Subject: 750 W servo motor for our packaging machines

We build packaging machines and need a brushless AC servo motor for their feed and cutter axes, without a brake. Ours is a small-motor works. We can pay for dedicated tooling, but hand labour is short, and we can fold insulating film only over a hot form, at about ten times the cost of creasing it from the reel. We expect 50,000 motors a year and want a factory cost below €70.

The motor must give 750 W at 3,000 rpm (2.4 Nm), 7.2 Nm in short peaks, and run up to 5,000 rpm. Our amplifier works from 200 V and supplies 4.8 A continuously and 14.4 A at peak. It needs 17-bit position feedback over a 5 V serial line.

The mounting is fixed: an 80 mm square flange, a 70 h7 pilot 3 mm high, and four M6 screws on a 90 mm circle, put in from the motor's side. The shaft is 19 h6 and ends 40 mm ahead of the mounting face, with a 6 x 6 x 25 key and an M5 thread in its end. Behind the mounting face we have 140 mm. Only the two sockets, both on one side, may stand outside the 80 mm square. The limit on mass is 3.5 kg.

Belts pull on the shaft's end with up to 392 N sideways, and couplings push or pull with 147 N. The bearings should last 10,000 hours at 3,000 rpm under both.

The machines are washed down, so we need IP65 except at the shaft, where a gearbox may splash oil. The air is at up to 40 °C, and motors are stored down to -15 °C.

Our cables are fixed. The power plug takes four 1.2 mm pins at 3.2 mm pitch and has three M2 screws. The signal plug has nine ways and four M2 screws on 15.7 x 10.5 mm. People pull on cables, so allow 100 N on each.

The designer's answer:

## What the shaft asks for

750 W at 3,000 rpm is 750 / (2π × 50) = 2.4 Nm. The drive is direct, so the motor itself must give the 7.2 Nm peak.

The bearing centres lie 10.5 and 94 mm behind the mounting face, 83.5 apart. With 392 N at the shaft's end:

- front bearing: 392 × 134 / 83.5 = 629 N
- rear bearing: 392 × 50.5 / 83.5 = 237 N.

## Fitting the torque into 140 mm

| Choice | Option | At the brief's limits | Result |
|---|---|---|---|
| Winding | overlapping coils | end turns stand out about 20 mm at each end; body about 151 mm | too long |
| | one coil per tooth | 6.3 mm at each end; body 124 mm | chosen |
| Stator | one-piece ring | finished coils come within 0.4 mm of each other, so a winding needle has no lane | cannot be filled |
| | twelve separate teeth | each is wound in the open | chosen |
| Frame | die-cast tube | 1° of draft over 70 mm costs 1.2 mm of wall; yields near 160 MPa | too weak for the shrink fit |
| | extruded tube | constant wall, yields at 240 MPa | chosen |
| Front bearing | 20 x 37 x 9 | (6.4 / 0.629)³ million turns = 5,900 h | too short |
| | 20 x 42 x 12 | (9.4 / 0.629)³ million turns = 18,500 h | chosen |
| Feedback | magnetic, on the shaft's end | an error of 0.3° is 109 counts | too coarse |
| | optical disc | 0.6 arc minutes is under 4 counts | chosen |

The length adds up as front bracket 19, frame 70, rear bracket 9 and encoder cap 26 mm.

Iron housings would add about 0.9 kg and use up the slack in the mass limit, so frame and brackets are aluminium.

## Twelve teeth, ten poles

The stack is 48 mm long with a 44 mm bore. The rotor is 43 mm over its band, which leaves a running gap of 0.5 mm. Rated torque needs a shear of 2.4 / (2π × 0.0215² × 0.048) = 17 kPa at the rotor's surface, and the peak 52 kPa. Ten neodymium magnets, 3 mm thick, should reach that. I estimate 2.5 Nm at 4.8 A and 7.3 Nm at 14.4 A after drag, both still to be tested.

Each coil has 33 turns of 0.85 mm wire, and four in series make a phase. That is about 17.3 m of wire: 0.0172 × 17.3 / 0.567 = 0.52 ohm. Copper loss is 3 × 4.8² × 0.52 = 36 W cold, and about 50 W at 120 °C. Filled epoxy round the coils carries this heat to the frame.

At 5,000 rpm a magnet pulls outward with 0.0101 × 0.0198 × 524² = 55 N. The glass band then sees 10 × 55 / (2π) / (0.2 × 47.5) = 9 MPa.

## Holding a steel stator in an aluminium frame

The stator is 0.09 mm larger than its 74 mm bore and is shrunk in. At 100 °C the frame outgrows it by 0.068 mm, so 0.022 is left, of which an H6 bore may use 0.019. A 3 mm dowel in the stator's notch therefore backs up the grip: 7.2 Nm at 37 mm is 195 N, or 28 MPa of shear.

At -15 °C the fit tightens to 0.12 mm, a mean hoop stress of 0.12 / 74 × 69,000 = 112 MPa. The long walls at the corner recesses, 1.96 mm at their thinnest, take more: an estimated 180 MPa. The dowel's hole pierces the stretched wall and triples the stress at its edge: 3 × 112 = 336 MPa, above yield. It must move to a thicker part of the wall, or the yielding be worked out.

The recesses run the whole length of the body. Their walls stand 25.5 mm from the axis, so M6 screws and a key reach the flange from behind.

## Two bearings and a steady encoder gap

The rear bearing, 15 x 35 x 11, is fixed so that the encoder's gap stays steady. Its outer ring stands 0.2 mm proud of its seat, and a screwed plate clamps it. The front bearing slides against a 160 N wave spring. A greased O-ring stops its outer ring from creeping round, but its 30 N of drag can leave 130 N against the 147 N pull. The spring must therefore give over 177 N, which still leaves the rear bearing about 13,700 h.

Under a push, the rear bearing carries 160 + 147 = 307 N along the shaft. Its equivalent load is 0.46 × 237 + 1.41 × 307 = 542 N, which gives (7.65 / 0.542)³ million turns, or 15,600 h.

The front bearing is 42 mm outside and passes through the 44 mm stator bore. The rotor can thus go in complete, from the rear.

The shaft is most stressed in the 19.5 mm relief groove at the front bearing's shoulder: 237 N × 79.5 mm gives 26 MPa in bending. Even tripled for the notch, that is 78 MPa, where C45 endures some 250.

## Pieces, materials and processes

| Pieces | Material | Process, and what it asks |
|---|---|---|
| Frame | aluminium 6061-T6 | extruded, bored, milled; constant section |
| Brackets | aluminium A380 | die-cast, turned; draft, cored lobes |
| Tie bolts | 23MnB4 steel | cold-headed, rolled thread |
| Laminations | M400-50A | progressive die; dimples lock the sheets |
| Slot liners | PET | drawn channel, cut to length |
| Separators, labels | PET | die-cut |
| Insulators, sockets, carrier, cap | PBT-GF30 | moulded; even walls, draft |
| Boards | FR4 | etched, four layers |
| Shaft | C45 steel | turned, milled, hardened, ground |
| Balance rings | brass C360 | turned |
| Bearing plate | DC01 steel | stamped, tapped, zinc plated |
| Encoder hub | aluminium 6061-T6 | turned |
| Phase pins, earth pin | brass C260, gilt | bent wire; cold-headed |
| Encoder contacts | phosphor bronze, gilt | stamped |
| Cap gasket | NBR | pressed in a mould |

The cost aim settles the liners. There are 24 in a motor, and hot-folded film would cost ten times as much as creased film, so they are cut from a drawn channel.

Bearings, magnets, oil seal, O-rings, code disc, small connectors, dowels and standard screws are bought.

## Current in, position out

The coil ends go straight into a ring-shaped board, which links the phases and makes the star. Three cranked pins, moulded into the power socket, slide down behind this board with 0.15 mm of room and are soldered there. The earth pin is screwed directly into the frame.

The potting fills a T-slot under the power socket and holds it without screws. At 100 N the resin's neck, 1.6 x 9.7 mm, sees 6.4 MPa.

Five 0.8 mm wires lead from the signal socket to a plug on the encoder board. A service loop lets the cap be held beside the motor while the plug goes in.

## Keeping water out

Each bracket's spigot has an O-ring of 1 mm cord in a groove that leaves it 0.78 mm. The power socket's O-ring sits in a 0.8 mm gap. The cap's gasket is 1.4 thick in a rebate of 1.12. All are squeezed by 20 to 22%. The tie bolts run outside the sealed bore. The oil seal runs on a hardened track.

## Order of assembly and service

1. Stack and insulate each tooth, wind it, and join the twelve into a ring. Fit and solder the connection board in the open, and test the winding.
2. Shrink the stator into the hot frame. Fit earth pin and power socket, solder, and pot.
3. Fit the front bracket. Build the rotor with both bearings and the rear bracket, guide it in from the rear, tighten four M3 tie bolts, and press in the oil seal.
4. Fit hub, disc, carrier and encoder board. Align and calibrate, then close the cap.

The encoder can be reached by taking out four cap screws. The winding and power socket are potted and can only be replaced with the frame.

## Check against the brief

| Target | Verdict |
|---|---|
| 2.4 Nm at 3,000 rpm, in 40 °C air | to be tested |
| 7.2 Nm peak | to be tested; the estimate has only 0.1 Nm to spare |
| 5,000 rpm from 200 V | to be tested; estimated to need 185 V cold |
| 17-bit feedback | disc chosen for it; sensor and 5 V serial circuit aren't in the model yet; accuracy to be tested |
| Flange, shaft and plug interfaces | met: 80 flange, 70 h7 x 3 pilot, 6.6 holes on 90; 19 h6 shaft 40 out, 6 x 6 x 25 key, M5; four 1.2 pins at 3.2, three M2; nine ways, four M2 on 15.7 x 10.5 |
| 140 mm behind the face | met: 124.1 with the label |
| Only sockets outside 80 mm | met: brackets and cap are 80 wide, the frame 79.5 |
| No brake | met: none fitted |
| 3.5 kg | met: about 2.6 kg (laminations 0.85, shaft 0.4, copper 0.27, housings 0.5, the rest 0.6) |
| Bearings 10,000 h | met by calculation: 18,500 h front, 15,600 h rear, or 13,700 h with the stronger spring |
| IP65 except at the shaft; oil splash there | to be tested |
| Storage at -15 °C | open: 180 of 240 MPa in the thinnest wall, but 336 at the dowel's hole; to be tested once that is mended |
| 100 N on each cable | to be tested |
| €70 at 50,000 a year, with little hand labour | not costed; parts, tooling and labour must be priced before release; served by self-locking stampings, extruded frame, drawn liners and the cast-in socket |

Besides the dowel's hole and the spring, three weak spots stay open. The hot shrink fit has almost no margin at the bore's upper limit, even before the stator's own tolerance, so dowel and resin must be proved to hold the peak alone. The winding has no temperature sensor: the buyer must say whether the amplifier guards against overload, or a sensor must be added. And for the pins' 0.15 mm of room, the tolerances of board and socket must be added up.

design.py (build123d, millimetres) builds the pieces and their assembly, and ends with product, the parts list, where each made piece names the folder of its shop programs. Part 1 of 2:

FILE: design.py
"""750 W AC servo motor: 80 mm flange, 12 slots, 10 poles, keyed shaft with oil seal, 17-bit optical encoder.

Motor frame: Z along the shaft with 0 on the mounting face, Y toward the sockets.
"""
from functools import cache
from math import cos, radians, sin, tan

from build123d import *


# Flange, 80 mm servo pattern: pilot 70 h7, four M6 on a 90 circle
FLANGE, FLANGE_T, FLANGE_R = 80, 8, 6
PILOT_D, PILOT_H = 70, 3
MOUNT_PCD, MOUNT_D, SPOT_D, SPOT_DEPTH = 90, 6.6, 11, 0.3

# Body
FRAME_W, RECESS, RECESS_R, EDGE_R = 79.5, 25.5, 7, 0.8
FRAME_FRONT, FRAME_REAR, CAP_FOOT = -19, -89, -98
FRAME_LEN, REAR_T = FRAME_FRONT - FRAME_REAR, FRAME_REAR - CAP_FOOT
SCREW_ALONG, SCREW_OUT = 21.5, 36
TIE_SEAT, TIE_ROOM = 1.5, 4
DRAFT, CORE_DRAFT, STOCK, LEAD_IN = 1, 2, 0.5, 0.5
M3, M3_CLEAR, M3_WIDE, TIE_HOLE, TIE_THREAD = 3, 3.4, 3.6, 3.5, 8.5
TIE_LEN, TIE_SHANK, TIE_ROLLED, TIE_RECESS = 85, 2.68, 12, 1.3
FRONT_BORE, REAR_BORE, SPIGOT_H, SPIGOT_WALL, SPIGOT_PLAY = 74, 73, 3.5, 2, 0.06
FRONT_MOUTH, REAR_MOUTH = FRONT_BORE - 2 * SPIGOT_WALL, REAR_BORE - 2 * SPIGOT_WALL
CORD, GROOVE_W, GROOVE_DEPTH, GROOVE_AT = 1, 1.5, 0.78, 0.8
RIB, FRONT_RIBS, FRONT_WEB, FRONT_BOSS_D, FRONT_BOSS_END = 2.5, 8, 3, 50, -16
LOBE_CORE_AT, LOBE_CORE_D, LOBE_CORE_DEPTH, FACE_CORE_D, FACE_CORE_DEPTH = (16.8, 36.6), 3, 9, 5, 6.5
REAR_WEB, REAR_BOSS_D, DECK_D, DECK_H, HUB_H, POST_D, RIB_TOP = 3.5, 42, 66.4, 1.5, 2.5, 6.4, -1
SEAT_CORE_AT, SEAT_CORE_D, SEAT_CORE_DEPTH, PIN_DRAFT = (21.5, 31), 3.5, 7, 4
DECK = CAP_FOOT - DECK_H
DECK_PCD, PLATE_PCD, PLATE_ANGLE, CARRIER_ANGLE = 52, 54, 90, 30
END_PIN_D, END_PIN_LEN, END_PIN_IN, END_PIN_DEPTH, END_PIN_HOLE, END_PIN_ROOM = 3, 8, 4.5, 5.5, 3.1, 4.5  # the dowels that clock the brackets
DOWEL_TIGHT = 0.02  # the frame is reamed so much under its three m6 dowels, which stay tight when it is hot

# Bearings (bore, outside, width), seal and preload; the front bearing passes through the stator's bore
FRONT_BEARING, REAR_BEARING, SEAL = (20, 42, 12), (15, 35, 11), (20, 32, 5)
SEAT_PLAY, SEAT_TIGHT, WAVE_GAP, SEAL_LIP_D, REAR_SHOULDER_D = 0.02, 0.01, 1.5, 28, 30
FRONT_FLOOR, TRACK_D = -3, SEAL[0] - 0.2  # the bearing slips over the seal's track without touching it
FRONT_SEAT, REAR_SEAT = FRONT_FLOOR - WAVE_GAP - FRONT_BEARING[2], DECK + REAR_BEARING[2]
WAVE = (34.5, 41.6, 0.45, 4)  # inside, outside, thickness, waves
CREEP_CORD, CREEP_AT, CREEP_GROOVE = 1.5, -11.5, (1.35, 2)
PLATE_T, PLATE_D, NIP = 3, 63, 0.2  # the rear ring stands proud of boss and posts by the nip

# Shaft end, 19 h6 with a DIN 6885 key and an M5 centre hole
SHAFT_D, SHAFT_OUT, SHAFT_STEP = 19, 40, 4
KEY_W, KEY_LEN, KEY_DEPTH, KEY_BACK, KEY_TIGHT = 6, 25, 3.5, 5, 0.02
END_THREAD, END_DEPTH, END_MOUTH, STUB_MOUTH = 5, 20, 7, 4.6
COLLAR_D, FRONT_SHOULDER_D, CORE_SEAT_D, CORE_TIGHT, NECK_D, STUB_D, STUB_LEN, STUB_THREAD = 27, 24.6, 24, 0.03, 20.5, 9, 4, 10
RELIEF_W, RELIEF_DEPTH, CLIP_D, CLIP_W, CLIP_T = 2, 0.25, 14.3, 1.1, 1
HUB_SEAT = DECK - 3

# Stator
TEETH, TOOTH_ANGLE, SHEET, SHEETS, STACK_FRONT = 12, 58, 0.5, 96, -24.5
STACK = SHEET * SHEETS
STACK_REAR, STACK_MID, PITCH = STACK_FRONT - STACK, STACK_FRONT - STACK / 2, 360 / TEETH
STATOR_D, STATOR_BORE, TOOTH_W, SLOT_MOUTH = FRONT_BORE + 0.09, 44, 6.4, 2.6
SHOE_TIP, SLOT_IN, SLOT_OUT, SLOT_R = 22.8, 23.3, 32.9, 0.5
TONGUE_AT, TONGUE_OUT, TONGUE_D, PEG_AT, PEG_D, PEG_LEN = 35.55, 0.4, 1.4, 34.2, 1.6, 2.5
DIMPLE_D, DIMPLE_H, DIMPLE_TIGHT, DIMPLES_AT = 1.5, 0.25, 0.02, (26.2, 30.2)
NOTCH_AT, NOTCH_W, STATOR_PIN, STATOR_PIN_Z, STATOR_PIN_ANGLE = 35.6, 3.06, (3, 4), -28, TOOTH_ANGLE + 4 * PITCH
LINER_T, LINER_R, LINER_LEGS, LINER_LAP = 0.35, 0.15, (2.8, 5.3), 2
SEPARATOR, SEPARATOR_T, SEPARATOR_AT = (10, STACK + 12), 0.2, 28.9
SADDLE_T, SADDLE_R, SADDLE_CORE, BRIM_T, BRIM_W, INSULATOR_R = 2.5, 1, (6.4, 3.6, 1.3), 1, 15, 35.4
SUPPORT_T, SUPPORT_H, SUPPORT_W = 1.1, 6.4, 9.2
# Wire 0.85, 0.937 over grade 2 enamel: nested layers of 9, 9, 9 and 6 turns build 2.56 and 3.37, and cross at the ends
COIL_IN, COIL_OUT = SLOT_IN + LINER_T, SLOT_OUT - LINER_T
WIRE, COIL_STEP, COIL_BUILD, CROSSING = 0.85, 26.9, (2.6, 3.4), 0.4
LEAD_AT, LEAD_SIDE, GUIDE_W, TAIL = 33.35, 3, 0.9, 1
STAND_T, STAND_H, STAKE_AT, STAKE_D, STAKE_HEAD = 2, 7.55, 33.9, 1.6, (2.6, 0.6)
BOARD_T, RING_D, RING_ID, LEAD_HOLE, LEAD_HOLE_AT, PIN_SLOT, STAKE_HOLE = 1.6, 71, 46, 1.4, 33.2, (3, 1), 1.85
RING_FRONT = STACK_REAR - STAND_H
TAIL_END = RING_FRONT - BOARD_T - TAIL
RESIN_FRONT, RESIN_STEP, RESIN_REAR, RESIN_ID, RESIN_NOSE_D = -16.7, -23, -84.5, STATOR_BORE + 0.2, 69.2

# Rotor
POLES, MAGNET_FLAT, MAGNET_T, MAGNET_W, MAGNET_LEN, CROWN_R, BAND_T = 10, 18.3, 3, 10.6, STACK - 0.5, 14, 0.2
NIB_D, TAB_W, TAB_H, TAB_WAY, STACK_HOLE_D, STACK_HOLE_AT = 39.6, 4, 1.6, 2, 2.5, 15.1
BALANCE_D, BALANCE_BORE, BALANCE_T, BALANCE_EDGE, BALANCE_RELIEF = 41, CORE_SEAT_D - 0.03, 4, 0.3, (33, 0.4)
COLLAR_REAR, CORE_SEAT_END = STACK_FRONT + BALANCE_T, STACK_REAR - BALANCE_T - 1

# Power socket, for a JN4-type plug with three M2 screws
POWER_X, POWER_Z, BASE = 12.5, -79.5, (26, 17.5, 3)
BASE_SHIFT, SHROUD, SHROUD_WALL, SHROUD_CORNER, SHROUD_R, SHROUD_FLOOR = 0.8, (14, 7, 6), 0.8, 1.2, 0.6, 2.5
SHROUD_KEY = 2.2  # the filled corner of the mouth
POWER_SCREWS = [(-10, 5.2), (10, 5.2), (-10, -6.8)]
PIN_D, PIN_PITCH, PIN_TOP = 1.2, 3.2, 8.4
PIN_CRANK, PIN_SLOPE, PIN_TURN, PIN_BEND, PIN_FOOT, PIN_PAD = 3, 60, 15, 1.8, 27.8, 30
M2, EARTH_HEX, EARTH_THREAD, EARTH_BLANK, EARTH_RUN_OUT, EARTH_MOUTH, EARTH_ROOM = 2, 2.5, 5, 1.74, 0.4, (2.25, 0.9), 3.1
NECK, NECK_R, NECK_AT, WELL_GAP, WELL_H, WELL_EDGE, SCREW_RELIEF = (14.3, 7.7, 1.4), 2, (0, 0.9), 0.8, 1.5, 0.3, (2.4, 1.5)
WELL, WELL_R = (NECK[0] + 2 * WELL_GAP, NECK[1] + 2 * WELL_GAP), NECK_R + WELL_GAP
WINDOW, WINDOW_AT, WINDOW_FLOOR = (10, 8), (-2.3, 0.9), 32.5
ANCHOR_H, ANCHOR_SLOT, ANCHOR_LIP = 4.3, (-1.8, 1.6), (0.9, 1.1)
INSERT_D, INSERT_WAIST, POWER_INSERT, CAP_INSERT, CAP_THREAD = 3.2, (2.7, 1), 3, 5, 4.2
MOULD_PLAY, PIN_PLAY = 0.3, 0.1

# Encoder cap
CAP_D, CAP_LEN, CAP_WALL, CAP_EDGE, FOOT_T, FOOT_R, LUG_T, LUG_FROM = 71.4, 26, 2.2, 1, 3, 1.5, 4.5, (16.5, 29.5)
BLOCK_FAR, BLOCK_LEN, BLOCK_R = 4.5, 24.5, 1
LEDGE_LEN, EAVE_TIP, RELIEF_DRAFT = 8, 22.5, 3
BAY, BAY_TOP = (-14.8, 2), 37
CAP_GATE = 1.6
REBATE_W, REBATE_H, GASKET = 1.9, 1.12, 1.4
SIGNAL_X, SIGNAL_Z, SIGNAL_TURN, SIGNAL_SCREWS = -9, -11.6, 10, (15.7, 10.5)
BAR_W, BAR_H, INSERT_SINK = 5, 4.5, (3.8, 0.3)
PAD, PAD_R, PAD_H, RIDGE_W, RIDGE_H, RIDGE_GAP = (22.6, 17.6), 4, 0.8, 1, 0.3, 7
HEADER, HEADER_WALL, HEADER_FLOOR, EAR = (12, 7.2, 6), 0.8, 1.8, (18.4, 5, 1)
CONTACT_T, CONTACT_W, CONTACT_UP, CONTACT_DOWN, CONTACT_PITCH, CONTACT_ROW = 0.4, 0.8, 5, 3, 2, 1.1
CONTACT_SHOULDER = (1.4, 0.6)

# Encoder
HUB_D, HUB_NECK, HUB_FLANGE, HUB_LEN, DISC_D, DISC_ID, DISC_T, TRACK_R = 22, 14, (2.5, 4.5), 6.5, 36, 12, 1, 15
CARRIER_H, CARRIER_WALL, COLUMN_D, DOWEL_D, DOWEL_ANGLES = 11, 2.2, 6.6, 1.8, (210, 330)
DOWEL_AT = REAR_BOSS_D / 2 + CARRIER_WALL / 2
CRUSH_RIBS, CRUSH_R, CLOCK_AT, CLOCK_PEG, CLOCK_HOLE = 6, 0.6, (22.4, 0), (1.5, 2), (1.7, 2.5)
DISC_PLAY = 0.2  # room to centre the disc by its tracks
ENCODER_D, ENCODER_ID, ENCODER_FLAT, ENCODER_HOLE = 61, 8, 23, M3_CLEAR
ENCODER_FRONT = DECK - CARRIER_H
PLUG_AT, PLUG_PITCH, PLUG_WAYS = (8, 11), 1.25, 5

# Labels, washers and wrapping
FILM, RATING, RATING_AT, CAUTION, CAUTION_AT = 0.1, (29, 24), (-2.5, -35), (19, 15), 17
WASHER_T, SPRING_WASHER_T = 0.5, 0.8
PAPER, WRAP_FROM, WRAP_ROUND, WRAP_END, PINCH_W, PINCH_TURN = 0.4, 6, 51, 70, 33, -33
ELASTIC, ELASTIC_AT = (1.2, 4), 35

MOTOR = Location(Plane(origin=(0, 0, FLANGE / 2), x_dir=(0, 1, 0), z_dir=(1, 0, 0)))
POWER = Plane(origin=(POWER_X, FRAME_W / 2, POWER_Z), x_dir=(1, 0, 0), z_dir=(0, 1, 0))
SIGNAL = Plane(origin=(SIGNAL_X, FLANGE / 2, SIGNAL_Z), x_dir=(cos(radians(SIGNAL_TURN)), 0, sin(radians(SIGNAL_TURN))), z_dir=(0, 1, 0))
LOW, HIGH = (Align.CENTER, Align.CENTER, Align.MIN), (Align.CENTER, Align.CENTER, Align.MAX)


def turned(x, y, angle):
    a = radians(angle)
    return x * cos(a) - y * sin(a), x * sin(a) + y * cos(a)


def around(x, y, count, start=0):
    return [turned(x, y, start + k * 360 / count) for k in range(count)]


TIE_BOLTS = around(-SCREW_ALONG, SCREW_OUT, 4)
CAP_SCREWS = around(SCREW_ALONG, SCREW_OUT, 4)
LOBE_CORES = around(*LOBE_CORE_AT, 4) + around(-LOBE_CORE_AT[0], LOBE_CORE_AT[1], 4)
SEAT_CORES = around(*SEAT_CORE_AT, 4)
MOUNT_HOLES = around(MOUNT_PCD / 2, 0, 4, 45)
PLATE_SCREWS = around(PLATE_PCD / 2, 0, 3, PLATE_ANGLE)
CARRIER_SCREWS = around(DECK_PCD / 2, 0, 3, CARRIER_ANGLE)
END_PIN = turned(*LOBE_CORE_AT, 180)
TOOTH_ANGLES = [TOOTH_ANGLE - k * PITCH for k in range(TEETH)]
*PIN_XS, EARTH_X = [(k - 1.5) * PIN_PITCH for k in range(4)]  # W, V, U, earth
PIN_PLACES = [Pos(x, 0, 0) * Rot(0, 0, PIN_TURN) for x in PIN_XS]
PIN_PADS = [(POWER_X + x + turned(0, PIN_CRANK, PIN_TURN)[0], PIN_PAD) for x in PIN_XS]
CONTACTS = [(k * CONTACT_PITCH, -CONTACT_ROW) for k in range(-2, 3)] + [(k * CONTACT_PITCH, CONTACT_ROW) for k in range(-1, 3)]
CONTACT_PLACES = [Pos(u, v + CONTACT_T / 2, 0) * Rot(90, 0, 0) for u, v in CONTACTS]
SIGNAL_INSERTS = [(u * SIGNAL_SCREWS[0] / 2, v * SIGNAL_SCREWS[1] / 2) for u in (-1, 1) for v in (-1, 1)]
DOWELS = [turned(DOWEL_AT, 0, a) for a in DOWEL_ANGLES]
STATOR_DIMPLES, ROTOR_DIMPLES = [(x, 0) for x in DIMPLES_AT], around(STACK_HOLE_AT, 0, POLES // 2, 90)
STATOR_PIN_AT = Plane(origin=(0, 0, STATOR_PIN_Z), x_dir=(0, 0, 1), z_dir=(*turned(1, 0, STATOR_PIN_ANGLE), 0)).offset(NOTCH_AT + 0.1)
FLIP = Rot(180, 0, 0)
LINER_PLACES = [Pos(SLOT_IN, TOOTH_W / 2, 0), FLIP * Pos(SLOT_IN, TOOTH_W / 2, 0)]
SEPARATOR_PLACE = Rot(0, 0, PITCH / 2) * Pos(SEPARATOR_AT, SEPARATOR_T / 2, 0) * Rot(90, 0, 0)


# ---------------------------------------------------------------- shared sketches

def section(points):
    """Half section (radius, z) of a round piece."""
    with BuildSketch(Plane.XZ) as half:
        with BuildLine():
            Polyline(*points, close=True)
        make_face()
    return half.sketch


def outline(width, recess):
    """The body's square with its four corner recesses."""
    with BuildSketch() as square:
        Rectangle(width, width)
        with GridLocations(2 * recess + width, 2 * recess + width, 2, 2):
            RectangleRounded(width, width, RECESS_R, mode=Mode.SUBTRACT)
        fillet([v for v in square.vertices() if max(abs(v.X), abs(v.Y)) > width / 2 - EDGE_R], EDGE_R)
    return square.sketch


def tie_corners(count=4):
    """The room round the heads of the tie bolts, open to the flat and to the recess."""
    with BuildSketch() as corners:
        with PolarLocations(0, count):
            with Locations((-SCREW_ALONG - TIE_ROOM / 2, SCREW_OUT + TIE_ROOM / 2)):
                RectangleRounded(3 * TIE_ROOM, 3 * TIE_ROOM, TIE_ROOM - 1)
    return corners.sketch


def spigot(bore, face, way):
    """Outside of a bracket's spigot from its face to its tip: O-ring groove and lead-in."""
    r, root = (bore - SPIGOT_PLAY) / 2, bore / 2 - GROOVE_DEPTH
    steps = [(r, 0), (r, GROOVE_AT), (root, GROOVE_AT), (root, GROOVE_AT + GROOVE_W), (r, GROOVE_AT + GROOVE_W), (r, SPIGOT_H - LEAD_IN), (r - LEAD_IN, SPIGOT_H)]
    return [(x, face + way * z) for x, z in steps]


def lean(depth, angle=CORE_DRAFT):
    return depth * tan(radians(angle))


# ---------------------------------------------------------------- housing

@cache
def front_casting():
    """The front bracket as it leaves the die, with stock on its fitting faces."""
    back, tip = FRAME_FRONT - STOCK, FRAME_FRONT - SPIGOT_H - STOCK
    seat, seal = FRONT_BEARING[1] / 2 - STOCK, SEAL[1] / 2 - STOCK
    with BuildPart() as casting:
        with BuildSketch(Plane.XY.offset(STOCK)):
            RectangleRounded(FLANGE, FLANGE, FLANGE_R)
        extrude(amount=-FLANGE_T - STOCK, taper=DRAFT)
        fillet(casting.edges().group_by(Axis.Z)[0], EDGE_R)
        extrude(Pos(0, 0, STOCK) * outline(FLANGE, RECESS + 0.3), amount=back - STOCK, taper=DRAFT)
        with Locations((0, 0, STOCK)):
            Cone(PILOT_D / 2 + STOCK + lean(PILOT_H), PILOT_D / 2 + STOCK, PILOT_H, align=LOW)
        with Locations((0, 0, back)):
            Cone(FRONT_BORE / 2 + STOCK, FRONT_BORE / 2 + STOCK + lean(SPIGOT_H), SPIGOT_H, align=HIGH)
        # cored bearing and seal seats, and the open mouth of the spigot
        revolve(section([(0, tip), (FRONT_MOUTH / 2, tip), (FRONT_MOUTH / 2 - lean(FRONT_BOSS_END - tip), FRONT_BOSS_END), (seat, FRONT_BOSS_END),
                         (seat - lean(FRONT_FLOOR - FRONT_BOSS_END, 1.5), FRONT_FLOOR - STOCK), (SEAL_LIP_D / 2 - STOCK, FRONT_FLOOR - STOCK),
                         (SEAL_LIP_D / 2 - STOCK, PILOT_H - SEAL[2] + STOCK), (seal - lean(SEAL[2], 3), PILOT_H - SEAL[2] + STOCK),
                         (seal, PILOT_H + STOCK), (0, PILOT_H + STOCK)]), Axis.Z, mode=Mode.SUBTRACT)
        # pockets between the ribs that tie the bearing boss to the wall
        with BuildSketch(Plane.XY.offset(FRONT_BOSS_END)) as pockets:
            Circle(FRONT_MOUTH / 2 - 0.6)
            Circle(FRONT_BOSS_D / 2, mode=Mode.SUBTRACT)
            with PolarLocations(0, FRONT_RIBS // 2):
                Rectangle(FLANGE, RIB, mode=Mode.SUBTRACT)
                Rectangle(FLANGE, RIB, rotation=360 / FRONT_RIBS, mode=Mode.SUBTRACT)
            fillet(pockets.vertices(), 2)
        extrude(amount=-FRONT_WEB + STOCK - FRONT_BOSS_END, taper=CORE_DRAFT, mode=Mode.SUBTRACT)
        fillet(casting.edges().filter_by_position(Axis.Z, STOCK - FRONT_WEB - 0.01, STOCK - FRONT_WEB + 0.01), 1)
        # the lobes beside the recesses are cored from both faces
        with Locations(*[(x, y, STOCK) for x, y in TIE_BOLTS + CAP_SCREWS]):
            Cone(FACE_CORE_D / 2 - lean(FACE_CORE_DEPTH, 3), FACE_CORE_D / 2, FACE_CORE_DEPTH, align=HIGH, mode=Mode.SUBTRACT)
        with Locations(*[(x, y, back) for x, y in LOBE_CORES]):
            Cone(LOBE_CORE_D / 2, LOBE_CORE_D / 2 - lean(LOBE_CORE_DEPTH, 3), LOBE_CORE_DEPTH, align=LOW, mode=Mode.SUBTRACT)
        with Locations(*[(x, y, STOCK) for x, y in MOUNT_HOLES]):
            Cone(MOUNT_D / 2 - 0.25, MOUNT_D / 2 - 0.25 - lean(FLANGE_T + STOCK, 3), FLANGE_T + STOCK, align=HIGH, mode=Mode.SUBTRACT)
    return casting.part


FRONT_INSIDE = [(FRONT_BEARING[1] / 2 + 2 * LEAD_IN, FRONT_BOSS_END - LEAD_IN), ((FRONT_BEARING[1] + SEAT_PLAY) / 2, FRONT_BOSS_END + LEAD_IN),
                ((FRONT_BEARING[1] + SEAT_PLAY) / 2, FRONT_FLOOR), (SEAL_LIP_D / 2, FRONT_FLOOR), (SEAL_LIP_D / 2, PILOT_H - SEAL[2])]
SEAL_SEAT = [(SEAL[1] / 2 + LEAD_IN, PILOT_H), (SEAL[1] / 2, PILOT_H - LEAD_IN), (SEAL[1] / 2, PILOT_H - SEAL[2]), (SEAL_LIP_D / 2, PILOT_H - SEAL[2])]
PILOT = [(PILOT_D / 2 - LEAD_IN, PILOT_H), (PILOT_D / 2, PILOT_H - LEAD_IN), (PILOT_D / 2, 0)]


def make_front_bracket():
    tip, far = FRAME_FRONT - SPIGOT_H, FLANGE
    with BuildPart() as bracket:
        add(front_casting())
        # what the lathe leaves: mounting face, pilot, seal seat, bearing seat, spigot and frame seat
        revolve(section([*PILOT, (far, 0), (far, FRAME_FRONT), *spigot(FRONT_BORE, FRAME_FRONT, -1), (FRONT_BOSS_D / 2, tip),
                         *FRONT_INSIDE, *SEAL_SEAT[-2::-1]]), Axis.Z, mode=Mode.INTERSECT)
        # groove for the O-ring that keeps the sliding bearing from creeping round
        with Locations((0, 0, CREEP_AT)):
            Cylinder(FRONT_BEARING[1] / 2 + CREEP_GROOVE[0], CREEP_GROOVE[1], mode=Mode.SUBTRACT)
        with Locations(*MOUNT_HOLES):
            Cylinder(MOUNT_D / 2, FLANGE_T, align=HIGH, mode=Mode.SUBTRACT)
        with Locations(*[(x, y, -FLANGE_T) for x, y in MOUNT_HOLES]):
            Cylinder(SPOT_D / 2, SPOT_DEPTH, align=LOW, mode=Mode.SUBTRACT)
        with Locations((*END_PIN, FRAME_FRONT)):
            Cylinder(END_PIN_HOLE / 2, END_PIN_ROOM, align=LOW, mode=Mode.SUBTRACT)
        with Locations(*[(x, y, FRAME_FRONT) for x, y in TIE_BOLTS]):
            Cylinder(M3 / 2, TIE_THREAD, align=LOW, mode=Mode.SUBTRACT)
            Cylinder(2.5 / 2, TIE_THREAD + 2, align=LOW, mode=Mode.SUBTRACT)
    return bracket.part


# The stator goes in from the front and stops with its lead end on the step, so the stack's tolerance stays away from the board
FRAME_INSIDE = [(FRONT_BORE / 2 + LEAD_IN, 0), (FRONT_BORE / 2, -LEAD_IN), (FRONT_BORE / 2, STACK_REAR - FRAME_FRONT),
                (REAR_BORE / 2, STACK_REAR - FRAME_FRONT), (REAR_BORE / 2, LEAD_IN - FRAME_LEN), (REAR_BORE / 2 + LEAD_IN, -FRAME_LEN)]
FRAME_TOP, FRAME_PIN = (Plane(Pos(0, 0, -FRAME_FRONT) * plane.location) for plane in (POWER, STATOR_PIN_AT))


def make_frame():
    with BuildPart() as frame:
        extrude(outline(FRAME_W, RECESS), amount=-FRAME_LEN)
        revolve(section([(0, 0), *FRAME_INSIDE, (0, -FRAME_LEN)]), Axis.Z, mode=Mode.SUBTRACT)
        with Locations(*TIE_BOLTS):
            Cylinder(TIE_HOLE / 2, FRAME_LEN, align=HIGH, mode=Mode.SUBTRACT)
        # under the power socket: the well for its O-ring, the window, the earth pin's thread, and room for the tips of the plug's screws
        with BuildSketch(FRAME_TOP):
            with Locations(NECK_AT):
                RectangleRounded(*WELL, WELL_R)
        extrude(amount=-WELL_H, mode=Mode.SUBTRACT)
        chamfer(frame.faces().sort_by(Axis.Y)[-1].inner_wires()[0].edges(), WELL_EDGE)
        with BuildSketch(FRAME_TOP):
            with Locations(WINDOW_AT):
                RectangleRounded(*WINDOW, NECK_R)
            with Locations((EARTH_X, 0)):
                Circle(M2 / 2)
        extrude(amount=WINDOW_FLOOR - FRAME_W / 2 - 2, mode=Mode.SUBTRACT)
        with BuildSketch(FRAME_TOP.offset(-WELL_H)):
            with Locations((EARTH_X, 0)):
                Circle(EARTH_MOUTH[0] / 2)
        extrude(amount=-EARTH_MOUTH[1], mode=Mode.SUBTRACT)
        with BuildSketch(FRAME_TOP):
            with Locations(*POWER_SCREWS):
                Circle(SCREW_RELIEF[0] / 2)
        extrude(amount=-SCREW_RELIEF[1], mode=Mode.SUBTRACT)
        # reamed holes for the brackets' dowels, and under the rating label for the stator's
        with Locations(Pos(*END_PIN, 0), Pos(*END_PIN, -FRAME_LEN) * FLIP):
            Cylinder((END_PIN_D - DOWEL_TIGHT) / 2, END_PIN_DEPTH, align=HIGH, mode=Mode.SUBTRACT)
        with Locations(FRAME_PIN):
            Cylinder((STATOR_PIN[0] - DOWEL_TIGHT) / 2, 2 * STATOR_PIN[1], align=LOW, mode=Mode.SUBTRACT)
    return frame.part


@cache
def rear_casting():
    """The rear bracket as it leaves the die; z = 0 is the seat of the frame."""
    back, floor, tip, mouth = -REAR_T - STOCK, REAR_WEB - REAR_T, SPIGOT_H + STOCK, REAR_MOUTH / 2 - 0.2
    boss, seat, deck = REAR_SEAT - NIP - FRAME_REAR, REAR_BEARING[1] / 2 - STOCK, DECK - FRAME_REAR
    with BuildPart() as casting:
        extrude(Pos(0, 0, back) * outline(FLANGE, RECESS + 0.2), amount=STOCK - back, taper=DRAFT)
        extrude(Pos(0, 0, TIE_SEAT - REAR_T) * tie_corners(), amount=-TIE_SEAT - STOCK, taper=-CORE_DRAFT, mode=Mode.SUBTRACT)
        # spigot, encoder deck and hub
        with Locations((0, 0, STOCK)):
            Cone(REAR_BORE / 2 + STOCK + lean(SPIGOT_H), REAR_BORE / 2 + STOCK, SPIGOT_H, align=LOW)
        revolve(section([(0, back), (DECK_D / 2 + STOCK + lean(DECK_H), back), (DECK_D / 2 + STOCK, deck - STOCK), (REAR_BOSS_D / 2 + STOCK + lean(HUB_H), deck - STOCK),
                         (REAR_BOSS_D / 2 + STOCK, deck - HUB_H - STOCK), (0, deck - HUB_H - STOCK)]), Axis.Z)
        revolve(section([(0, tip), (mouth + lean(tip - RIB_TOP, 3), tip), (mouth, RIB_TOP), (0, RIB_TOP)]), Axis.Z, mode=Mode.SUBTRACT)
        # bearing boss and screw posts, and the pockets between their ribs
        with BuildSketch(Plane.XY.offset(RIB_TOP)):
            Circle(REAR_BOSS_D / 2)
            with Locations(*PLATE_SCREWS, *CARRIER_SCREWS):
                Circle(POST_D / 2)
        extrude(amount=boss + STOCK - RIB_TOP, taper=3)
        with BuildSketch(Plane.XY.offset(RIB_TOP)) as pockets:
            Circle(mouth - 0.3)
            Circle(REAR_BOSS_D / 2 + 0.3, mode=Mode.SUBTRACT)
            for angle in range(CARRIER_ANGLE, 360, 60):
                Rectangle(mouth, POST_D + 0.6, rotation=angle, align=(Align.MIN, Align.CENTER), mode=Mode.SUBTRACT)
            fillet(pockets.vertices(), 1.5)
        extrude(amount=floor - RIB_TOP, taper=3, mode=Mode.SUBTRACT)
        fillet(casting.edges().filter_by_position(Axis.Z, floor - 0.01, floor + 0.01), EDGE_R)
        # the lobes beside the recesses are cored
        with Locations(*[(x, y, STOCK) for x, y in LOBE_CORES]):
            Cone(LOBE_CORE_D / 2 - lean(REAR_T - REAR_WEB, 3), LOBE_CORE_D / 2, REAR_T - REAR_WEB, align=HIGH, mode=Mode.SUBTRACT)
        # the four full-height lobes are cored from the cap's seat too, outside its gasket and under its lugs
        with Locations(*[(x, y, back) for x, y in SEAT_CORES]):
            Cone(SEAT_CORE_D / 2, SEAT_CORE_D / 2 - lean(SEAT_CORE_DEPTH, PIN_DRAFT), SEAT_CORE_DEPTH, align=LOW, mode=Mode.SUBTRACT)
        revolve(section([(0, tip), (seat, tip), (seat, boss + STOCK), (seat - lean(REAR_BEARING[2]), deck + STOCK), (REAR_SHOULDER_D / 2 - STOCK, deck + STOCK),
                         (REAR_SHOULDER_D / 2 - STOCK - lean(HUB_H + 1, 5), deck - HUB_H - STOCK), (0, deck - HUB_H - STOCK)]), Axis.Z, mode=Mode.SUBTRACT)
    return casting.part


REAR_INSIDE = [(r, z - FRAME_REAR) for r, z in [(REAR_BEARING[1] / 2 + LEAD_IN, REAR_SEAT - NIP), (REAR_BEARING[1] / 2, REAR_SEAT - NIP - LEAD_IN), (REAR_BEARING[1] / 2, DECK),
                                                (REAR_SHOULDER_D / 2, DECK), (REAR_SHOULDER_D / 2, DECK - HUB_H)]]
REAR_DECK = [(r, z - FRAME_REAR) for r, z in [(REAR_BOSS_D / 2 - LEAD_IN, DECK - HUB_H), (REAR_BOSS_D / 2, DECK - HUB_H + LEAD_IN), (REAR_BOSS_D / 2, DECK),
                                              (DECK_D / 2 - 0.3, DECK), (DECK_D / 2, DECK + 0.3), (DECK_D / 2, CAP_FOOT)]]
REAR_TAPPED = CAP_SCREWS + CARRIER_SCREWS


def make_rear_bracket():
    far, boss, rim = FLANGE, REAR_SEAT - NIP - FRAME_REAR, DECK_PCD / 2 + POST_D / 2 + 2
    with BuildPart() as bracket:
        add(rear_casting())
        revolve(section([*REAR_INSIDE, *REAR_DECK, (far, -REAR_T), (far, 0), *spigot(REAR_BORE, 0, 1), (rim, SPIGOT_H), (rim, boss)]), Axis.Z, mode=Mode.INTERSECT)
        for places, d in ((TIE_BOLTS + PLATE_SCREWS, M3_CLEAR), (REAR_TAPPED, M3), ([END_PIN], END_PIN_HOLE)):
            with Locations(*places):
                Cylinder(d / 2, 4 * REAR_T, mode=Mode.SUBTRACT)
        with Locations((*CLOCK_AT, DECK - FRAME_REAR)):
            Cylinder(CLOCK_HOLE[0] / 2, CLOCK_HOLE[1], align=LOW, mode=Mode.SUBTRACT)
    return bracket.part


def make_bearing_plate():
    """Bears on the outer ring alone: its three screws clamp that ring to the bracket's shoulder"""
    with BuildPart() as plate:
        with BuildSketch():
            Circle(PLATE_D / 2)
            Circle(REAR_SHOULDER_D / 2, mode=Mode.SUBTRACT)
            with Locations(*PLATE_SCREWS):
                Circle(M3 / 2, mode=Mode.SUBTRACT)
        extrude(amount=PLATE_T)
    return plate.part


TIE_HEAD = [(TIE_SHANK / 2, 0), (2.8, 0), (2.8, 1.3), (2.55, 1.85), (2.05, 2.25), (1.5, 2.4)]
TIE_CROSS = [turned(x, y, a) for a in range(0, 360, 90) for x, y in ((1.4, -0.35), (1.4, 0.35), (0.35, 0.35))]


def make_tie_bolt():
    """A pan head with a cross recess on a long shank, whose tip has a rolled M3 thread."""
    tip = -TIE_LEN
    with BuildPart() as bolt:
        with BuildSketch(Plane.XZ):
            with BuildLine():
                Polyline(TIE_HEAD[-1], (0, TIE_HEAD[-1][1]), (0, tip), (M3 / 2 - 0.3, tip), (M3 / 2, tip + 0.3), (M3 / 2, tip + TIE_ROLLED), (TIE_SHANK / 2, tip + TIE_ROLLED), *TIE_HEAD[:3])
                ThreePointArc(TIE_HEAD[2], TIE_HEAD[4], TIE_HEAD[5])
            make_face()
        revolve(axis=Axis.Z)
        with BuildSketch(Plane.XY.offset(TIE_HEAD[-1][1])):
            Polygon(*TIE_CROSS, align=None)
        extrude(amount=-TIE_RECESS, mode=Mode.SUBTRACT)
    return bolt.part


# ---------------------------------------------------------------- stator

def interlocked(sheet, places):
    """Half-sheared dimples: the die presses each sheet's pegs into the pits of the one before."""
    with BuildPart() as lamination:
        add(sheet)
        with Locations(*places):
            Cylinder(DIMPLE_D / 2, DIMPLE_H, align=LOW, mode=Mode.SUBTRACT)
        with Locations(*[(x, y, SHEET) for x, y in places]):
            Cylinder((DIMPLE_D + DIMPLE_TIGHT) / 2, DIMPLE_H, align=LOW)
    return lamination.part


def stator_blank():
    """One T-segment, its tooth along X. The tongue's bulb locks in the neighbour's groove; the notch in the back takes the frame's dowel"""
    half, beyond = PITCH / 2, STATOR_D / 2 + 2
    side = [turned(STATOR_BORE / 2 - 1, -SLOT_MOUTH / 2, half), turned(SHOE_TIP, -SLOT_MOUTH / 2, half), (SLOT_IN, TOOTH_W / 2), (SLOT_OUT, TOOTH_W / 2),
            (SLOT_OUT, SLOT_OUT * tan(radians(half))), turned(beyond, 0, half)]
    with BuildPart() as blank:
        with BuildSketch() as segment:
            Polygon(*[(x, -y) for x, y in side], *side[::-1], align=None)
            fillet([v for v in segment.vertices() if (Vector(v.X, abs(v.Y)) - Vector(side[3])).length < 0.01], SLOT_R)
            Circle(STATOR_D / 2, mode=Mode.INTERSECT)
            Circle(STATOR_BORE / 2, mode=Mode.SUBTRACT)
            with Locations(turned(TONGUE_AT, TONGUE_OUT, half)):
                Circle(TONGUE_D / 2 - 0.01)
            with Locations(turned(TONGUE_AT, TONGUE_OUT, -half)):
                Circle(TONGUE_D / 2, mode=Mode.SUBTRACT)
            with Locations((NOTCH_AT, 0)):
                RectangleRounded(NOTCH_W, NOTCH_W, SHEET / 2, align=(Align.MIN, Align.CENTER), mode=Mode.SUBTRACT)
            with Locations((PEG_AT, 0)):
                Circle(PEG_D / 2, mode=Mode.SUBTRACT)
        extrude(amount=SHEET)
    return blank.part


def make_stator_lamination():
    return interlocked(stator_blank(), STATOR_DIMPLES)


@cache
def make_slot_liner():
    """A channel along Z whose back lies on the tooth's flank, at y = 0; it stands out of the stack and laps both insulators"""
    width = SLOT_OUT - SLOT_IN
    with BuildPart() as liner:
        with BuildSketch() as channel:
            Polygon((0, LINER_LEGS[0]), (0, 0), (width, 0), (width, LINER_LEGS[1]), (width - LINER_T, LINER_LEGS[1]), (width - LINER_T, LINER_T),
                    (LINER_T, LINER_T), (LINER_T, LINER_LEGS[0]), align=None)
            fillet(channel.vertices().group_by(Axis.Y)[1], LINER_R)
            fillet(channel.vertices().group_by(Axis.Y)[0], LINER_R + LINER_T)
        extrude(amount=STACK / 2 + LINER_LAP, both=True)
    return liner.part


def make_phase_separator():
    """Stands between the two coils of a slot, and between their end turns"""
    return film(SEPARATOR, SEPARATOR_T)


def saddle_core():
    """Cores the saddle from below, clear of the stack's dimples."""
    with BuildPart() as core:
        with Locations(((SLOT_IN + SLOT_OUT) / 2, 0)):
            Box(*SADDLE_CORE, align=LOW)
    return core.part


@cache
def make_front_insulator():
    """On one end of a tooth that lies along X: a closed saddle inside the liners' ends, inner and outer coil supports, peg"""
    inner, outer = SLOT_IN - SUPPORT_T, SLOT_OUT + SUPPORT_T
    with BuildPart() as insulator:
        with BuildSketch():
            with Locations((SLOT_IN - SUPPORT_T / 2, 0)):
                Rectangle(outer - SLOT_IN, TOOTH_W, align=(Align.MIN, Align.CENTER))
        extrude(amount=SADDLE_T)
        fillet(insulator.edges().filter_by(Axis.X).group_by(Axis.Z)[-1], SADDLE_R)
        add(saddle_core(), mode=Mode.SUBTRACT)
        with BuildSketch():
            with Locations((SLOT_OUT, 0)):
                Rectangle(INSULATOR_R, BRIM_W, align=(Align.MIN, Align.CENTER))
            Circle(INSULATOR_R, mode=Mode.INTERSECT)
        extrude(amount=BRIM_T)
        for x, width in ((inner, 2 * inner * tan(radians(PITCH / 2)) - SUPPORT_T), (SLOT_OUT, SUPPORT_W)):
            with BuildSketch():
                with Locations((x, 0)):
                    Rectangle(SUPPORT_T, width, align=(Align.MIN, Align.CENTER))
            extrude(amount=SUPPORT_H, taper=DRAFT)
        with Locations((PEG_AT, 0)):
            Cylinder(PEG_D / 2 - 0.08, PEG_LEN, align=HIGH)
        chamfer(insulator.edges().sort_by(Axis.Z)[0], 0.3)
    return insulator.part


def make_lead_insulator(staked=True, guides=True):
    """The front insulator with a stand for the connection board: two grooves grip the coil's ends upright, and a stake leads the board on"""
    head_d, head_h = STAKE_HEAD
    with BuildPart() as insulator:
        add(make_front_insulator())
        with BuildSketch():
            with Locations((SLOT_OUT, 0)):
                Rectangle(STAND_T, SUPPORT_W, align=(Align.MIN, Align.CENTER))
        extrude(amount=STAND_H, taper=DRAFT)
        if guides:
            with Locations(*[(LEAD_AT - GUIDE_W / 2, side * LEAD_SIDE, SADDLE_T) for side in (-1, 1)]):
                Box(2 * GUIDE_W, GUIDE_W, STAND_H, align=LOW, mode=Mode.SUBTRACT)
        with Locations((STAKE_AT, 0, STAND_H)):
            Cylinder(STAKE_D / 2, BOARD_T + (0 if staked else head_h * (head_d / STAKE_D) ** 2), align=LOW)
        if staked:
            with Locations((STAKE_AT, 0, STAND_H + BOARD_T)):
                Cylinder(head_d / 2, head_h, align=LOW)
        else:
            chamfer(insulator.edges().sort_by(Axis.Z)[-1], 0.3)
    return insulator.part


def make_coil(hollow=True):
    """33 turns in four layers round a tooth along X, both ends led up the stand's grooves to the board; drawn as one solid"""
    width, length = TOOTH_W + 2 * LINER_T, STACK + 2 * SADDLE_T
    with BuildPart() as coil:
        for start, end, build in zip((COIL_IN, COIL_STEP), (COIL_STEP, COIL_OUT), COIL_BUILD):
            with BuildSketch(Plane.YZ.offset(start)):
                RectangleRounded(width + 2 * build, length + 2 * (build + CROSSING), build + SLOT_R)
            extrude(amount=end - start)
        with GridLocations(0, 2 * LEAD_SIDE, 1, 2):
            add(coil_end(-length / 2 - WIRE))
        if hollow:
            with BuildSketch(Plane.YZ.offset(COIL_IN)):
                RectangleRounded(width, length, SLOT_R)
            extrude(amount=COIL_OUT - COIL_IN, mode=Mode.SUBTRACT)
    return coil.part


def coil_end(z):
    with BuildPart() as end:
        with BuildLine() as path:
            FilletPolyline((COIL_OUT - WIRE, 0, z), (LEAD_AT, 0, z), (LEAD_AT, 0, TAIL_END - STACK_MID), radius=0.6)
        with BuildSketch(Plane.YZ.offset(COIL_OUT - WIRE)):
            with Locations((0, z)):
                Circle(WIRE / 2)
        sweep(path=path.line)
    return end.part


# A coil's end can stray from its groove only inward, so its hole has most of its play there
COIL_PADS = [[turned(LEAD_HOLE_AT, side * LEAD_SIDE, a) for side in (1, -1)] for a in TOOTH_ANGLES]
STAKES = [turned(STAKE_AT, 0, a) for a in TOOTH_ANGLES]


def make_connection_board():
    """The three phase pins slide down behind it with 0.15 of room, and are soldered along plated slots"""
    with BuildPart() as board:
        with BuildSketch():
            Circle(RING_D / 2)
            Circle(RING_ID / 2, mode=Mode.SUBTRACT)
            for places, d in ((sum(COIL_PADS, []), LEAD_HOLE), (STAKES, STAKE_HOLE)):
                with Locations(*places):
                    Circle(d / 2, mode=Mode.SUBTRACT)
            with Locations(*PIN_PADS):
                SlotOverall(*PIN_SLOT, rotation=90, mode=Mode.SUBTRACT)
        extrude(amount=BOARD_T)
    return board.part


def make_potting():
    """Filled epoxy, cast under vacuum between a mandrel and two end plates: round the coils, the board and the pins, and into the socket's anchor"""
    inner, short, long = RESIN_ID / 2, *(TOOTH_W / 2 + leg for leg in LINER_LEGS)
    side = [(inner + 0.1, -SLOT_MOUTH / 2), (SHOE_TIP, -SLOT_MOUTH / 2), *[turned(x, y, -PITCH / 2) for x, y in ((SLOT_IN, short), (COIL_OUT, short), (COIL_OUT, long))]]
    with BuildPart() as tooth:
        with Locations((0, 0, STACK_MID)):
            add(make_coil(hollow=False))
            with Locations(*LINER_PLACES):
                add(make_slot_liner())
        add(Pos(0, 0, STACK_FRONT) * make_front_insulator())
        add(Pos(0, 0, STACK_REAR) * FLIP * make_lead_insulator(guides=False))
    with BuildPart() as resin:
        for bore, z0, z1 in ((FRONT_BORE, STACK_FRONT, RESIN_STEP), (RESIN_NOSE_D, RESIN_STEP, RESIN_FRONT), (REAR_BORE, RESIN_REAR, STACK_REAR)):
            revolve(section([(inner, z0), (bore / 2, z0), (bore / 2, z1), (inner, z1)]), Axis.Z)
        with BuildSketch(Plane.XY.offset(STACK_REAR)):
            with PolarLocations(0, TEETH, TOOTH_ANGLE + PITCH / 2):
                Polygon(*side, *[(x, -y) for x, y in side[::-1]], align=None)
        extrude(amount=STACK)
        with BuildSketch(POWER.offset(-WELL_H)):
            with Locations(WINDOW_AT):
                RectangleRounded(*WINDOW, NECK_R)
        extrude(amount=WINDOW_FLOOR + WELL_H - FRAME_W / 2)
        with PolarLocations(0, TEETH, TOOTH_ANGLE):
            add(tooth.part, mode=Mode.SUBTRACT)
            add(Pos(0, 0, STACK_MID) * SEPARATOR_PLACE * make_phase_separator(), mode=Mode.SUBTRACT)
        with BuildSketch(Plane.XY.offset(RING_FRONT)):
            Circle(RING_D / 2)
            Circle(RING_ID / 2, mode=Mode.SUBTRACT)
        extrude(amount=-BOARD_T, mode=Mode.SUBTRACT)
        add(POWER.location * socket_anchor(), mode=Mode.SUBTRACT)
        for place in PIN_PLACES:
            add(POWER.location * place * make_long_pin(), mode=Mode.SUBTRACT)
    return resin.part


# ---------------------------------------------------------------- power socket

def anchor_slot(length):
    (front, rear), (lip, lip_h) = ANCHOR_SLOT, ANCHOR_LIP
    with BuildPart() as slot:
        with Locations((0, (front + rear) / 2, -NECK[2])):
            Box(length, rear - front, ANCHOR_H - lip_h - NECK[2], align=HIGH)
            Box(length, rear - front - 2 * lip, ANCHOR_H - NECK[2], align=HIGH)
    return slot.part


def socket_anchor():
    """Two walls that reach through the frame's window; their lips make a T-slot, which the potting fills and locks"""
    with BuildPart() as anchor:
        with BuildSketch(Plane.XY.offset(-NECK[2])):
            with Locations(WINDOW_AT):
                RectangleRounded(WINDOW[0] - MOULD_PLAY, WINDOW[1] - MOULD_PLAY, NECK_R)
        extrude(amount=NECK[2] - ANCHOR_H)
        chamfer(anchor.edges().group_by(Axis.Z)[0], 0.3)
        add(anchor_slot(BASE[0]), mode=Mode.SUBTRACT)
    return anchor.part


def keyed(w, d, key):
    """A rectangle with the corner at -X +Y cut off."""
    with BuildSketch() as shape:
        Polygon((-w / 2, -d / 2), (w / 2, -d / 2), (w / 2, d / 2), (key - w / 2, d / 2), (-w / 2, d / 2 - key), align=None)
    return shape.sketch


def power_inlays():
    """What the power socket is moulded round: the three phase pins and the three inserts."""
    return [place * make_long_pin() for place in PIN_PLACES] + [Pos(x, y, BASE[2]) * make_insert(POWER_INSERT, 0) for x, y in POWER_SCREWS]


def make_power_socket():
    """z = 0 lies on the frame, +Y points to the rear, and the pins stand on the X axis."""
    (w, d, h), (sw, sd, sh) = BASE, SHROUD
    with BuildPart() as socket:
        with BuildSketch():
            with Locations((0, -BASE_SHIFT)):
                RectangleRounded(w, d, 0.6)
        extrude(amount=h, taper=DRAFT)
        chamfer(socket.edges().group_by(Axis.Z)[-1], 0.3)
        with BuildSketch(Plane.XY.offset(h)):
            RectangleRounded(sw + 3, sd + 2.4, 1.5)
        extrude(amount=SHROUD_FLOOR - h, mode=Mode.SUBTRACT)
        with BuildSketch(Plane.XY.offset(SHROUD_FLOOR)) as shroud:
            add(keyed(sw, sd, SHROUD_CORNER))
            fillet(shroud.vertices(), SHROUD_R)
        extrude(amount=h + sh - SHROUD_FLOOR, taper=0.5)
        # the mouth takes the plug one way round only
        extrude(Pos(0, 0, h + sh) * keyed(sw - 2 * SHROUD_WALL, sd - 2 * SHROUD_WALL, SHROUD_KEY), amount=SHROUD_FLOOR - h - sh, taper=0.5, mode=Mode.SUBTRACT)
        chamfer(socket.faces().sort_by(Axis.Z)[-1].inner_wires()[0].edges(), 0.25)
        # the neck that carries the O-ring, the anchor, and the way for the earth pin
        with BuildSketch():
            with Locations(NECK_AT):
                RectangleRounded(*NECK[:2], NECK_R)
        extrude(amount=-NECK[2])
        add(socket_anchor())
        with Locations((EARTH_X, 0, 0.2)):
            Cylinder(EARTH_ROOM / 2, WELL_H + 0.2, align=HIGH, mode=Mode.SUBTRACT)
            Cone(PIN_D, (PIN_D + PIN_PLAY) / 2, PIN_D / 2, align=LOW, mode=Mode.SUBTRACT)
            Cylinder((PIN_D + PIN_PLAY) / 2, h, align=LOW, mode=Mode.SUBTRACT)
        add(power_inlays(), mode=Mode.SUBTRACT)
    return socket.part


PIN_RISE = PIN_CRANK / tan(radians(PIN_SLOPE)) / 2


@cache
def make_long_pin():
    """A phase pin. Its crank locks it in the moulding, and sets its tail back to pass behind the connection board"""
    with BuildPart() as pin:
        with BuildLine() as path:
            FilletPolyline((0, 0, PIN_TOP), (0, 0, PIN_RISE), (0, PIN_CRANK, -PIN_RISE), (0, PIN_CRANK, PIN_FOOT - FRAME_W / 2), radius=PIN_BEND)
        with BuildSketch(Plane.XY.offset(PIN_TOP)):
            Circle(PIN_D / 2)
        sweep(path=path.line)
        chamfer([pin.edges().sort_by(Axis.Z)[k] for k in (0, -1)], 0.3)
    return pin.part


def make_earth_pin():
    """The earth contact is itself the housing's earth stud: its hexagon is screwed down on bare metal, at z = 0"""
    r, top, neck = PIN_D / 2, PIN_TOP + WELL_H, EARTH_BLANK / 2
    with BuildPart() as pin:
        revolve(section([(0, -EARTH_THREAD), (M2 / 2 - 0.3, -EARTH_THREAD), (M2 / 2, 0.3 - EARTH_THREAD), (M2 / 2, -EARTH_RUN_OUT), (neck, -EARTH_RUN_OUT), (neck, 0),
                         (r, 0), (r, top - 0.3), (r - 0.3, top), (0, top)]), Axis.Z)
        with BuildSketch():
            RegularPolygon(EARTH_HEX / 2, 6, major_radius=False)
        extrude(amount=WELL_H)
    return pin.part


# ---------------------------------------------------------------- rotor

def shaft_steps(stock=0.0):
    """Outline (radius, z) of the shaft from each end to the collar, with stock on the faces that are ground."""
    end, front, rear = SHAFT_D / 2 + stock, (FRONT_BEARING[0] + SEAT_TIGHT) / 2 + stock, (REAR_BEARING[0] + SEAT_TIGHT) / 2 + stock
    core, stub, collar, neck, c = (CORE_SEAT_D + CORE_TIGHT) / 2 + stock, (STUB_D - 0.02) / 2 + stock, COLLAR_D / 2, NECK_D / 2, LEAD_IN
    lead = c + stock
    track, seat_end, face = TRACK_D / 2 + stock, FRONT_FLOOR - WAVE_GAP, FRONT_SHOULDER_D / 2
    drive = [(end - lead - c, SHAFT_OUT), (end, SHAFT_OUT - lead - c), (end, SHAFT_STEP + 1 - 2 * stock), (track, SHAFT_STEP - 2 * stock), (track, seat_end + 1), (front, seat_end),
             (front, FRONT_SEAT), (face, FRONT_SEAT), (collar, FRONT_SEAT + face - collar), (collar, COLLAR_REAR + c)]
    tail = [(stub - lead, HUB_SEAT - STUB_LEN), (stub, HUB_SEAT - STUB_LEN + lead), (stub, HUB_SEAT), (rear - lead, HUB_SEAT), (rear, HUB_SEAT + lead), (rear, REAR_SEAT), (neck, REAR_SEAT),
            (neck, CORE_SEAT_END), (core - lead, CORE_SEAT_END), (core, CORE_SEAT_END + 2 * lead), (core, COLLAR_REAR), (collar - c, COLLAR_REAR)]
    return drive, tail


# Grooves (root diameter, z of the rear flank, width): wheel reliefs at the shoulders, and the circlip's
FRONT_GROOVES = [(FRONT_BEARING[0] - 2 * RELIEF_DEPTH, FRONT_SEAT, RELIEF_W)]
REAR_GROOVES = [(CORE_SEAT_D - 2 * RELIEF_DEPTH, COLLAR_REAR - CLIP_W, CLIP_W), (REAR_BEARING[0] - 2 * RELIEF_DEPTH, REAR_SEAT - CLIP_W, CLIP_W),
                (CLIP_D, DECK - CLIP_W, CLIP_W), (STUB_D - 2 * RELIEF_DEPTH, HUB_SEAT - CLIP_W, CLIP_W)]
KEY_MID = SHAFT_OUT - KEY_BACK - KEY_LEN / 2

def make_shaft():
    drive, tail = shaft_steps()
    rear_end = HUB_SEAT - STUB_LEN
    with BuildPart() as shaft:
        revolve(section([(0, SHAFT_OUT), *drive, *tail[::-1], (0, rear_end)]), Axis.Z)
        for d, z, w in FRONT_GROOVES + REAR_GROOVES:
            revolve(section([(d / 2, z), (COLLAR_D, z), (COLLAR_D, z + w), (d / 2, z + w)]), Axis.Z, mode=Mode.SUBTRACT)
        # tapped centres
        for z, way, d, core, depth, mouth in ((SHAFT_OUT, -1, END_THREAD, 4.2, END_DEPTH, END_MOUTH), (rear_end, 1, M3, 2.5, STUB_THREAD, STUB_MOUTH)):
            hole = [(0, 0), (mouth / 2, 0), (d / 2, (mouth - d) / 2 / tan(radians(30))), (d / 2, depth), (core / 2, depth), (core / 2, depth + 3), (0, depth + 3)]
            revolve(section([(r, z + way * s) for r, s in hole]), Axis.Z, mode=Mode.SUBTRACT)
        # keyways for the key and for the laminations' tabs
        with BuildSketch(Plane.ZX.offset(SHAFT_D / 2 - KEY_DEPTH)):
            with Locations((KEY_MID, 0)):
                SlotOverall(KEY_LEN, KEY_W - KEY_TIGHT)
        extrude(amount=KEY_W, mode=Mode.SUBTRACT)
        with BuildSketch(Plane.ZX.offset(CORE_SEAT_D / 2 - TAB_WAY)):
            SlotCenterPoint(((STACK_FRONT + CORE_SEAT_END) / 2, 0), (STACK_FRONT, 0), TAB_W)
        extrude(amount=TAB_W, mode=Mode.SUBTRACT)
    return shaft.part


def rotor_blank():
    """Ten flats with nibs between the magnets, and a tab in the shaft's keyway"""
    with BuildPart() as blank:
        with BuildSketch():
            Circle(NIB_D / 2)
            with PolarLocations(MAGNET_FLAT + MAGNET_T / 2, POLES, 90):
                Rectangle(MAGNET_T, MAGNET_W + 0.1, mode=Mode.SUBTRACT)
            Circle(CORE_SEAT_D / 2, mode=Mode.SUBTRACT)
            with Locations((0, CORE_SEAT_D / 2)):
                Rectangle(TAB_W - 0.1, 2 * TAB_H)
            with PolarLocations(STACK_HOLE_AT, POLES // 2, 270):
                Circle(STACK_HOLE_D / 2, mode=Mode.SUBTRACT)
        extrude(amount=SHEET)
    return blank.part


def make_rotor_lamination():
    return interlocked(rotor_blank(), ROTOR_DIMPLES)


def make_magnet():
    with BuildPart() as magnet:
        with BuildSketch():
            Rectangle(MAGNET_T, MAGNET_W, align=(Align.MIN, Align.CENTER))
            with Locations((MAGNET_T - CROWN_R, 0)):
                Circle(CROWN_R, mode=Mode.INTERSECT)
        extrude(amount=MAGNET_LEN)
    return magnet.part


def ring(inside, outside, height):
    with BuildPart() as part:
        with BuildSketch():
            Circle(outside / 2)
            Circle(inside / 2, mode=Mode.SUBTRACT)
        extrude(amount=height)
    return part.part


def make_magnet_band():
    return ring(2 * (MAGNET_FLAT + MAGNET_T), 2 * (MAGNET_FLAT + MAGNET_T + BAND_T), MAGNET_LEN)


def make_balance_ring():
    """The rim of its upper face presses the stack, and the relief clears the dimples"""
    (relief_d, relief_h), bore, out, c = BALANCE_RELIEF, BALANCE_BORE / 2, BALANCE_D / 2, BALANCE_EDGE
    floor = BALANCE_T - relief_h
    with BuildPart() as balance:
        revolve(section([(bore + c, 0), (out - c, 0), (out, c), (out, BALANCE_T - c), (out - c, BALANCE_T), (relief_d / 2 + relief_h, BALANCE_T),
                         (relief_d / 2, floor), (bore + c, floor), (bore, floor - c), (bore, c)]), Axis.Z)
    return balance.part


def make_key():
    with BuildPart() as key:
        with BuildSketch():
            SlotOverall(KEY_LEN, KEY_W)
        extrude(amount=KEY_W)
        chamfer(key.edges().filter_by(Plane.XY), 0.3)
    return key.part


# ---------------------------------------------------------------- encoder

DISC_SEAT = (DISC_ID - DISC_PLAY) / 2
HUB_OUTSIDE = [(DISC_SEAT - 0.3, HUB_LEN), (DISC_SEAT, HUB_LEN - 0.3), (DISC_SEAT, HUB_FLANGE[1]), (HUB_D / 2, HUB_FLANGE[1]), (HUB_D / 2, HUB_FLANGE[0])]
HUB_BACK = [(HUB_NECK / 2 - 0.3, 0), (HUB_NECK / 2, 0.3), (HUB_NECK / 2, HUB_FLANGE[0])]
HUB_BORE = [(STUB_D / 2 + 0.3, 0), (STUB_D / 2, 0.3), (STUB_D / 2, STUB_LEN + 0.3), (M3_CLEAR / 2, STUB_LEN + 0.3)]


def make_encoder_hub():
    """z = 0 bears on the shaft's shoulder, +Z points to the rear"""
    with BuildPart() as hub:
        revolve(section([*HUB_OUTSIDE, *HUB_BACK[::-1], *HUB_BORE, (M3_CLEAR / 2, HUB_LEN)]), Axis.Z)
    return hub.part


def make_code_disc():
    return ring(DISC_ID, DISC_D, DISC_T)


def make_encoder_carrier():
    """z = 0 stands on the bracket's deck; crush ribs centre it on the hub without play, and a peg clocks it"""
    bore = REAR_BOSS_D / 2 + 0.2
    with BuildPart() as carrier:
        with BuildSketch() as foot:
            Circle(REAR_BOSS_D / 2 + CARRIER_WALL)
            with PolarLocations(DECK_PCD / 2, 3, CARRIER_ANGLE):
                Circle(COLUMN_D / 2)
                Rectangle(COLUMN_D, COLUMN_D - 2, align=(Align.MAX, Align.CENTER))
        extrude(amount=-CARRIER_H, taper=0.5)
        Cone(bore - lean(CARRIER_H, 0.6), bore, CARRIER_H, align=HIGH, mode=Mode.SUBTRACT)
        with PolarLocations(REAR_BOSS_D / 2 + CRUSH_R, CRUSH_RIBS, CARRIER_ANGLE):
            Cone(CRUSH_R + lean(CARRIER_H, 0.6), CRUSH_R, CARRIER_H, align=HIGH)
        Cone(bore - 0.5, bore + 0.3, 0.8, align=HIGH, mode=Mode.SUBTRACT)
        with Locations(*CARRIER_SCREWS):
            Cone(M3_CLEAR / 2, M3_WIDE / 2, CARRIER_H, align=HIGH, mode=Mode.SUBTRACT)
        with Locations(*[(x, y, -CARRIER_H) for x, y in DOWELS]):
            Cylinder((DOWEL_D - MOULD_PLAY) / 2, BOARD_T + 0.4, align=HIGH)
        with Locations(CLOCK_AT):
            Cylinder(CLOCK_PEG[0] / 2, CLOCK_PEG[1], align=LOW)
        chamfer(carrier.edges().group_by(Axis.Z)[0] + carrier.edges().group_by(Axis.Z)[-1], 0.3)
    return carrier.part


def make_encoder_board():
    """The sensor sits under z = 0, facing the disc; the flat lets the lead pass"""
    with BuildPart() as board:
        with BuildSketch():
            Circle(ENCODER_D / 2)
            with Locations((0, ENCODER_FLAT)):
                Rectangle(ENCODER_D, ENCODER_D, align=(Align.CENTER, Align.MIN), mode=Mode.SUBTRACT)
            for places, d in (([(0, 0)], ENCODER_ID), (CARRIER_SCREWS, ENCODER_HOLE), (DOWELS, DOWEL_D)):
                with Locations(*places):
                    Circle(d / 2, mode=Mode.SUBTRACT)
        extrude(amount=BOARD_T)
    return board.part


def cap_room(grow=0.0):
    """The inside of the cap at its foot: the round room and the bay under the socket."""
    with BuildSketch() as room:
        Circle(CAP_D / 2 - CAP_WALL + grow)
        with Locations((sum(BAY) / 2, BAY_TOP + grow)):
            RectangleRounded(BAY[1] - BAY[0] + 2 * grow, BAY_TOP, 1.5 + grow, align=(Align.CENTER, Align.MAX))
    return room.sketch


def cap_side_pocket():
    """Cores out the block beside the bay."""
    with BuildSketch() as pocket:
        with Locations((-SCREW_ALONG + TIE_ROOM - 0.3, FLANGE / 2 - CAP_WALL)):
            Rectangle(RECESS - CAP_WALL - SCREW_ALONG + TIE_ROOM, CAP_D / 4, align=(Align.MAX, Align.MAX))
        Circle(CAP_D / 2 + 0.7, mode=Mode.SUBTRACT)
        fillet(pocket.vertices(), 1)
    return pocket.sketch
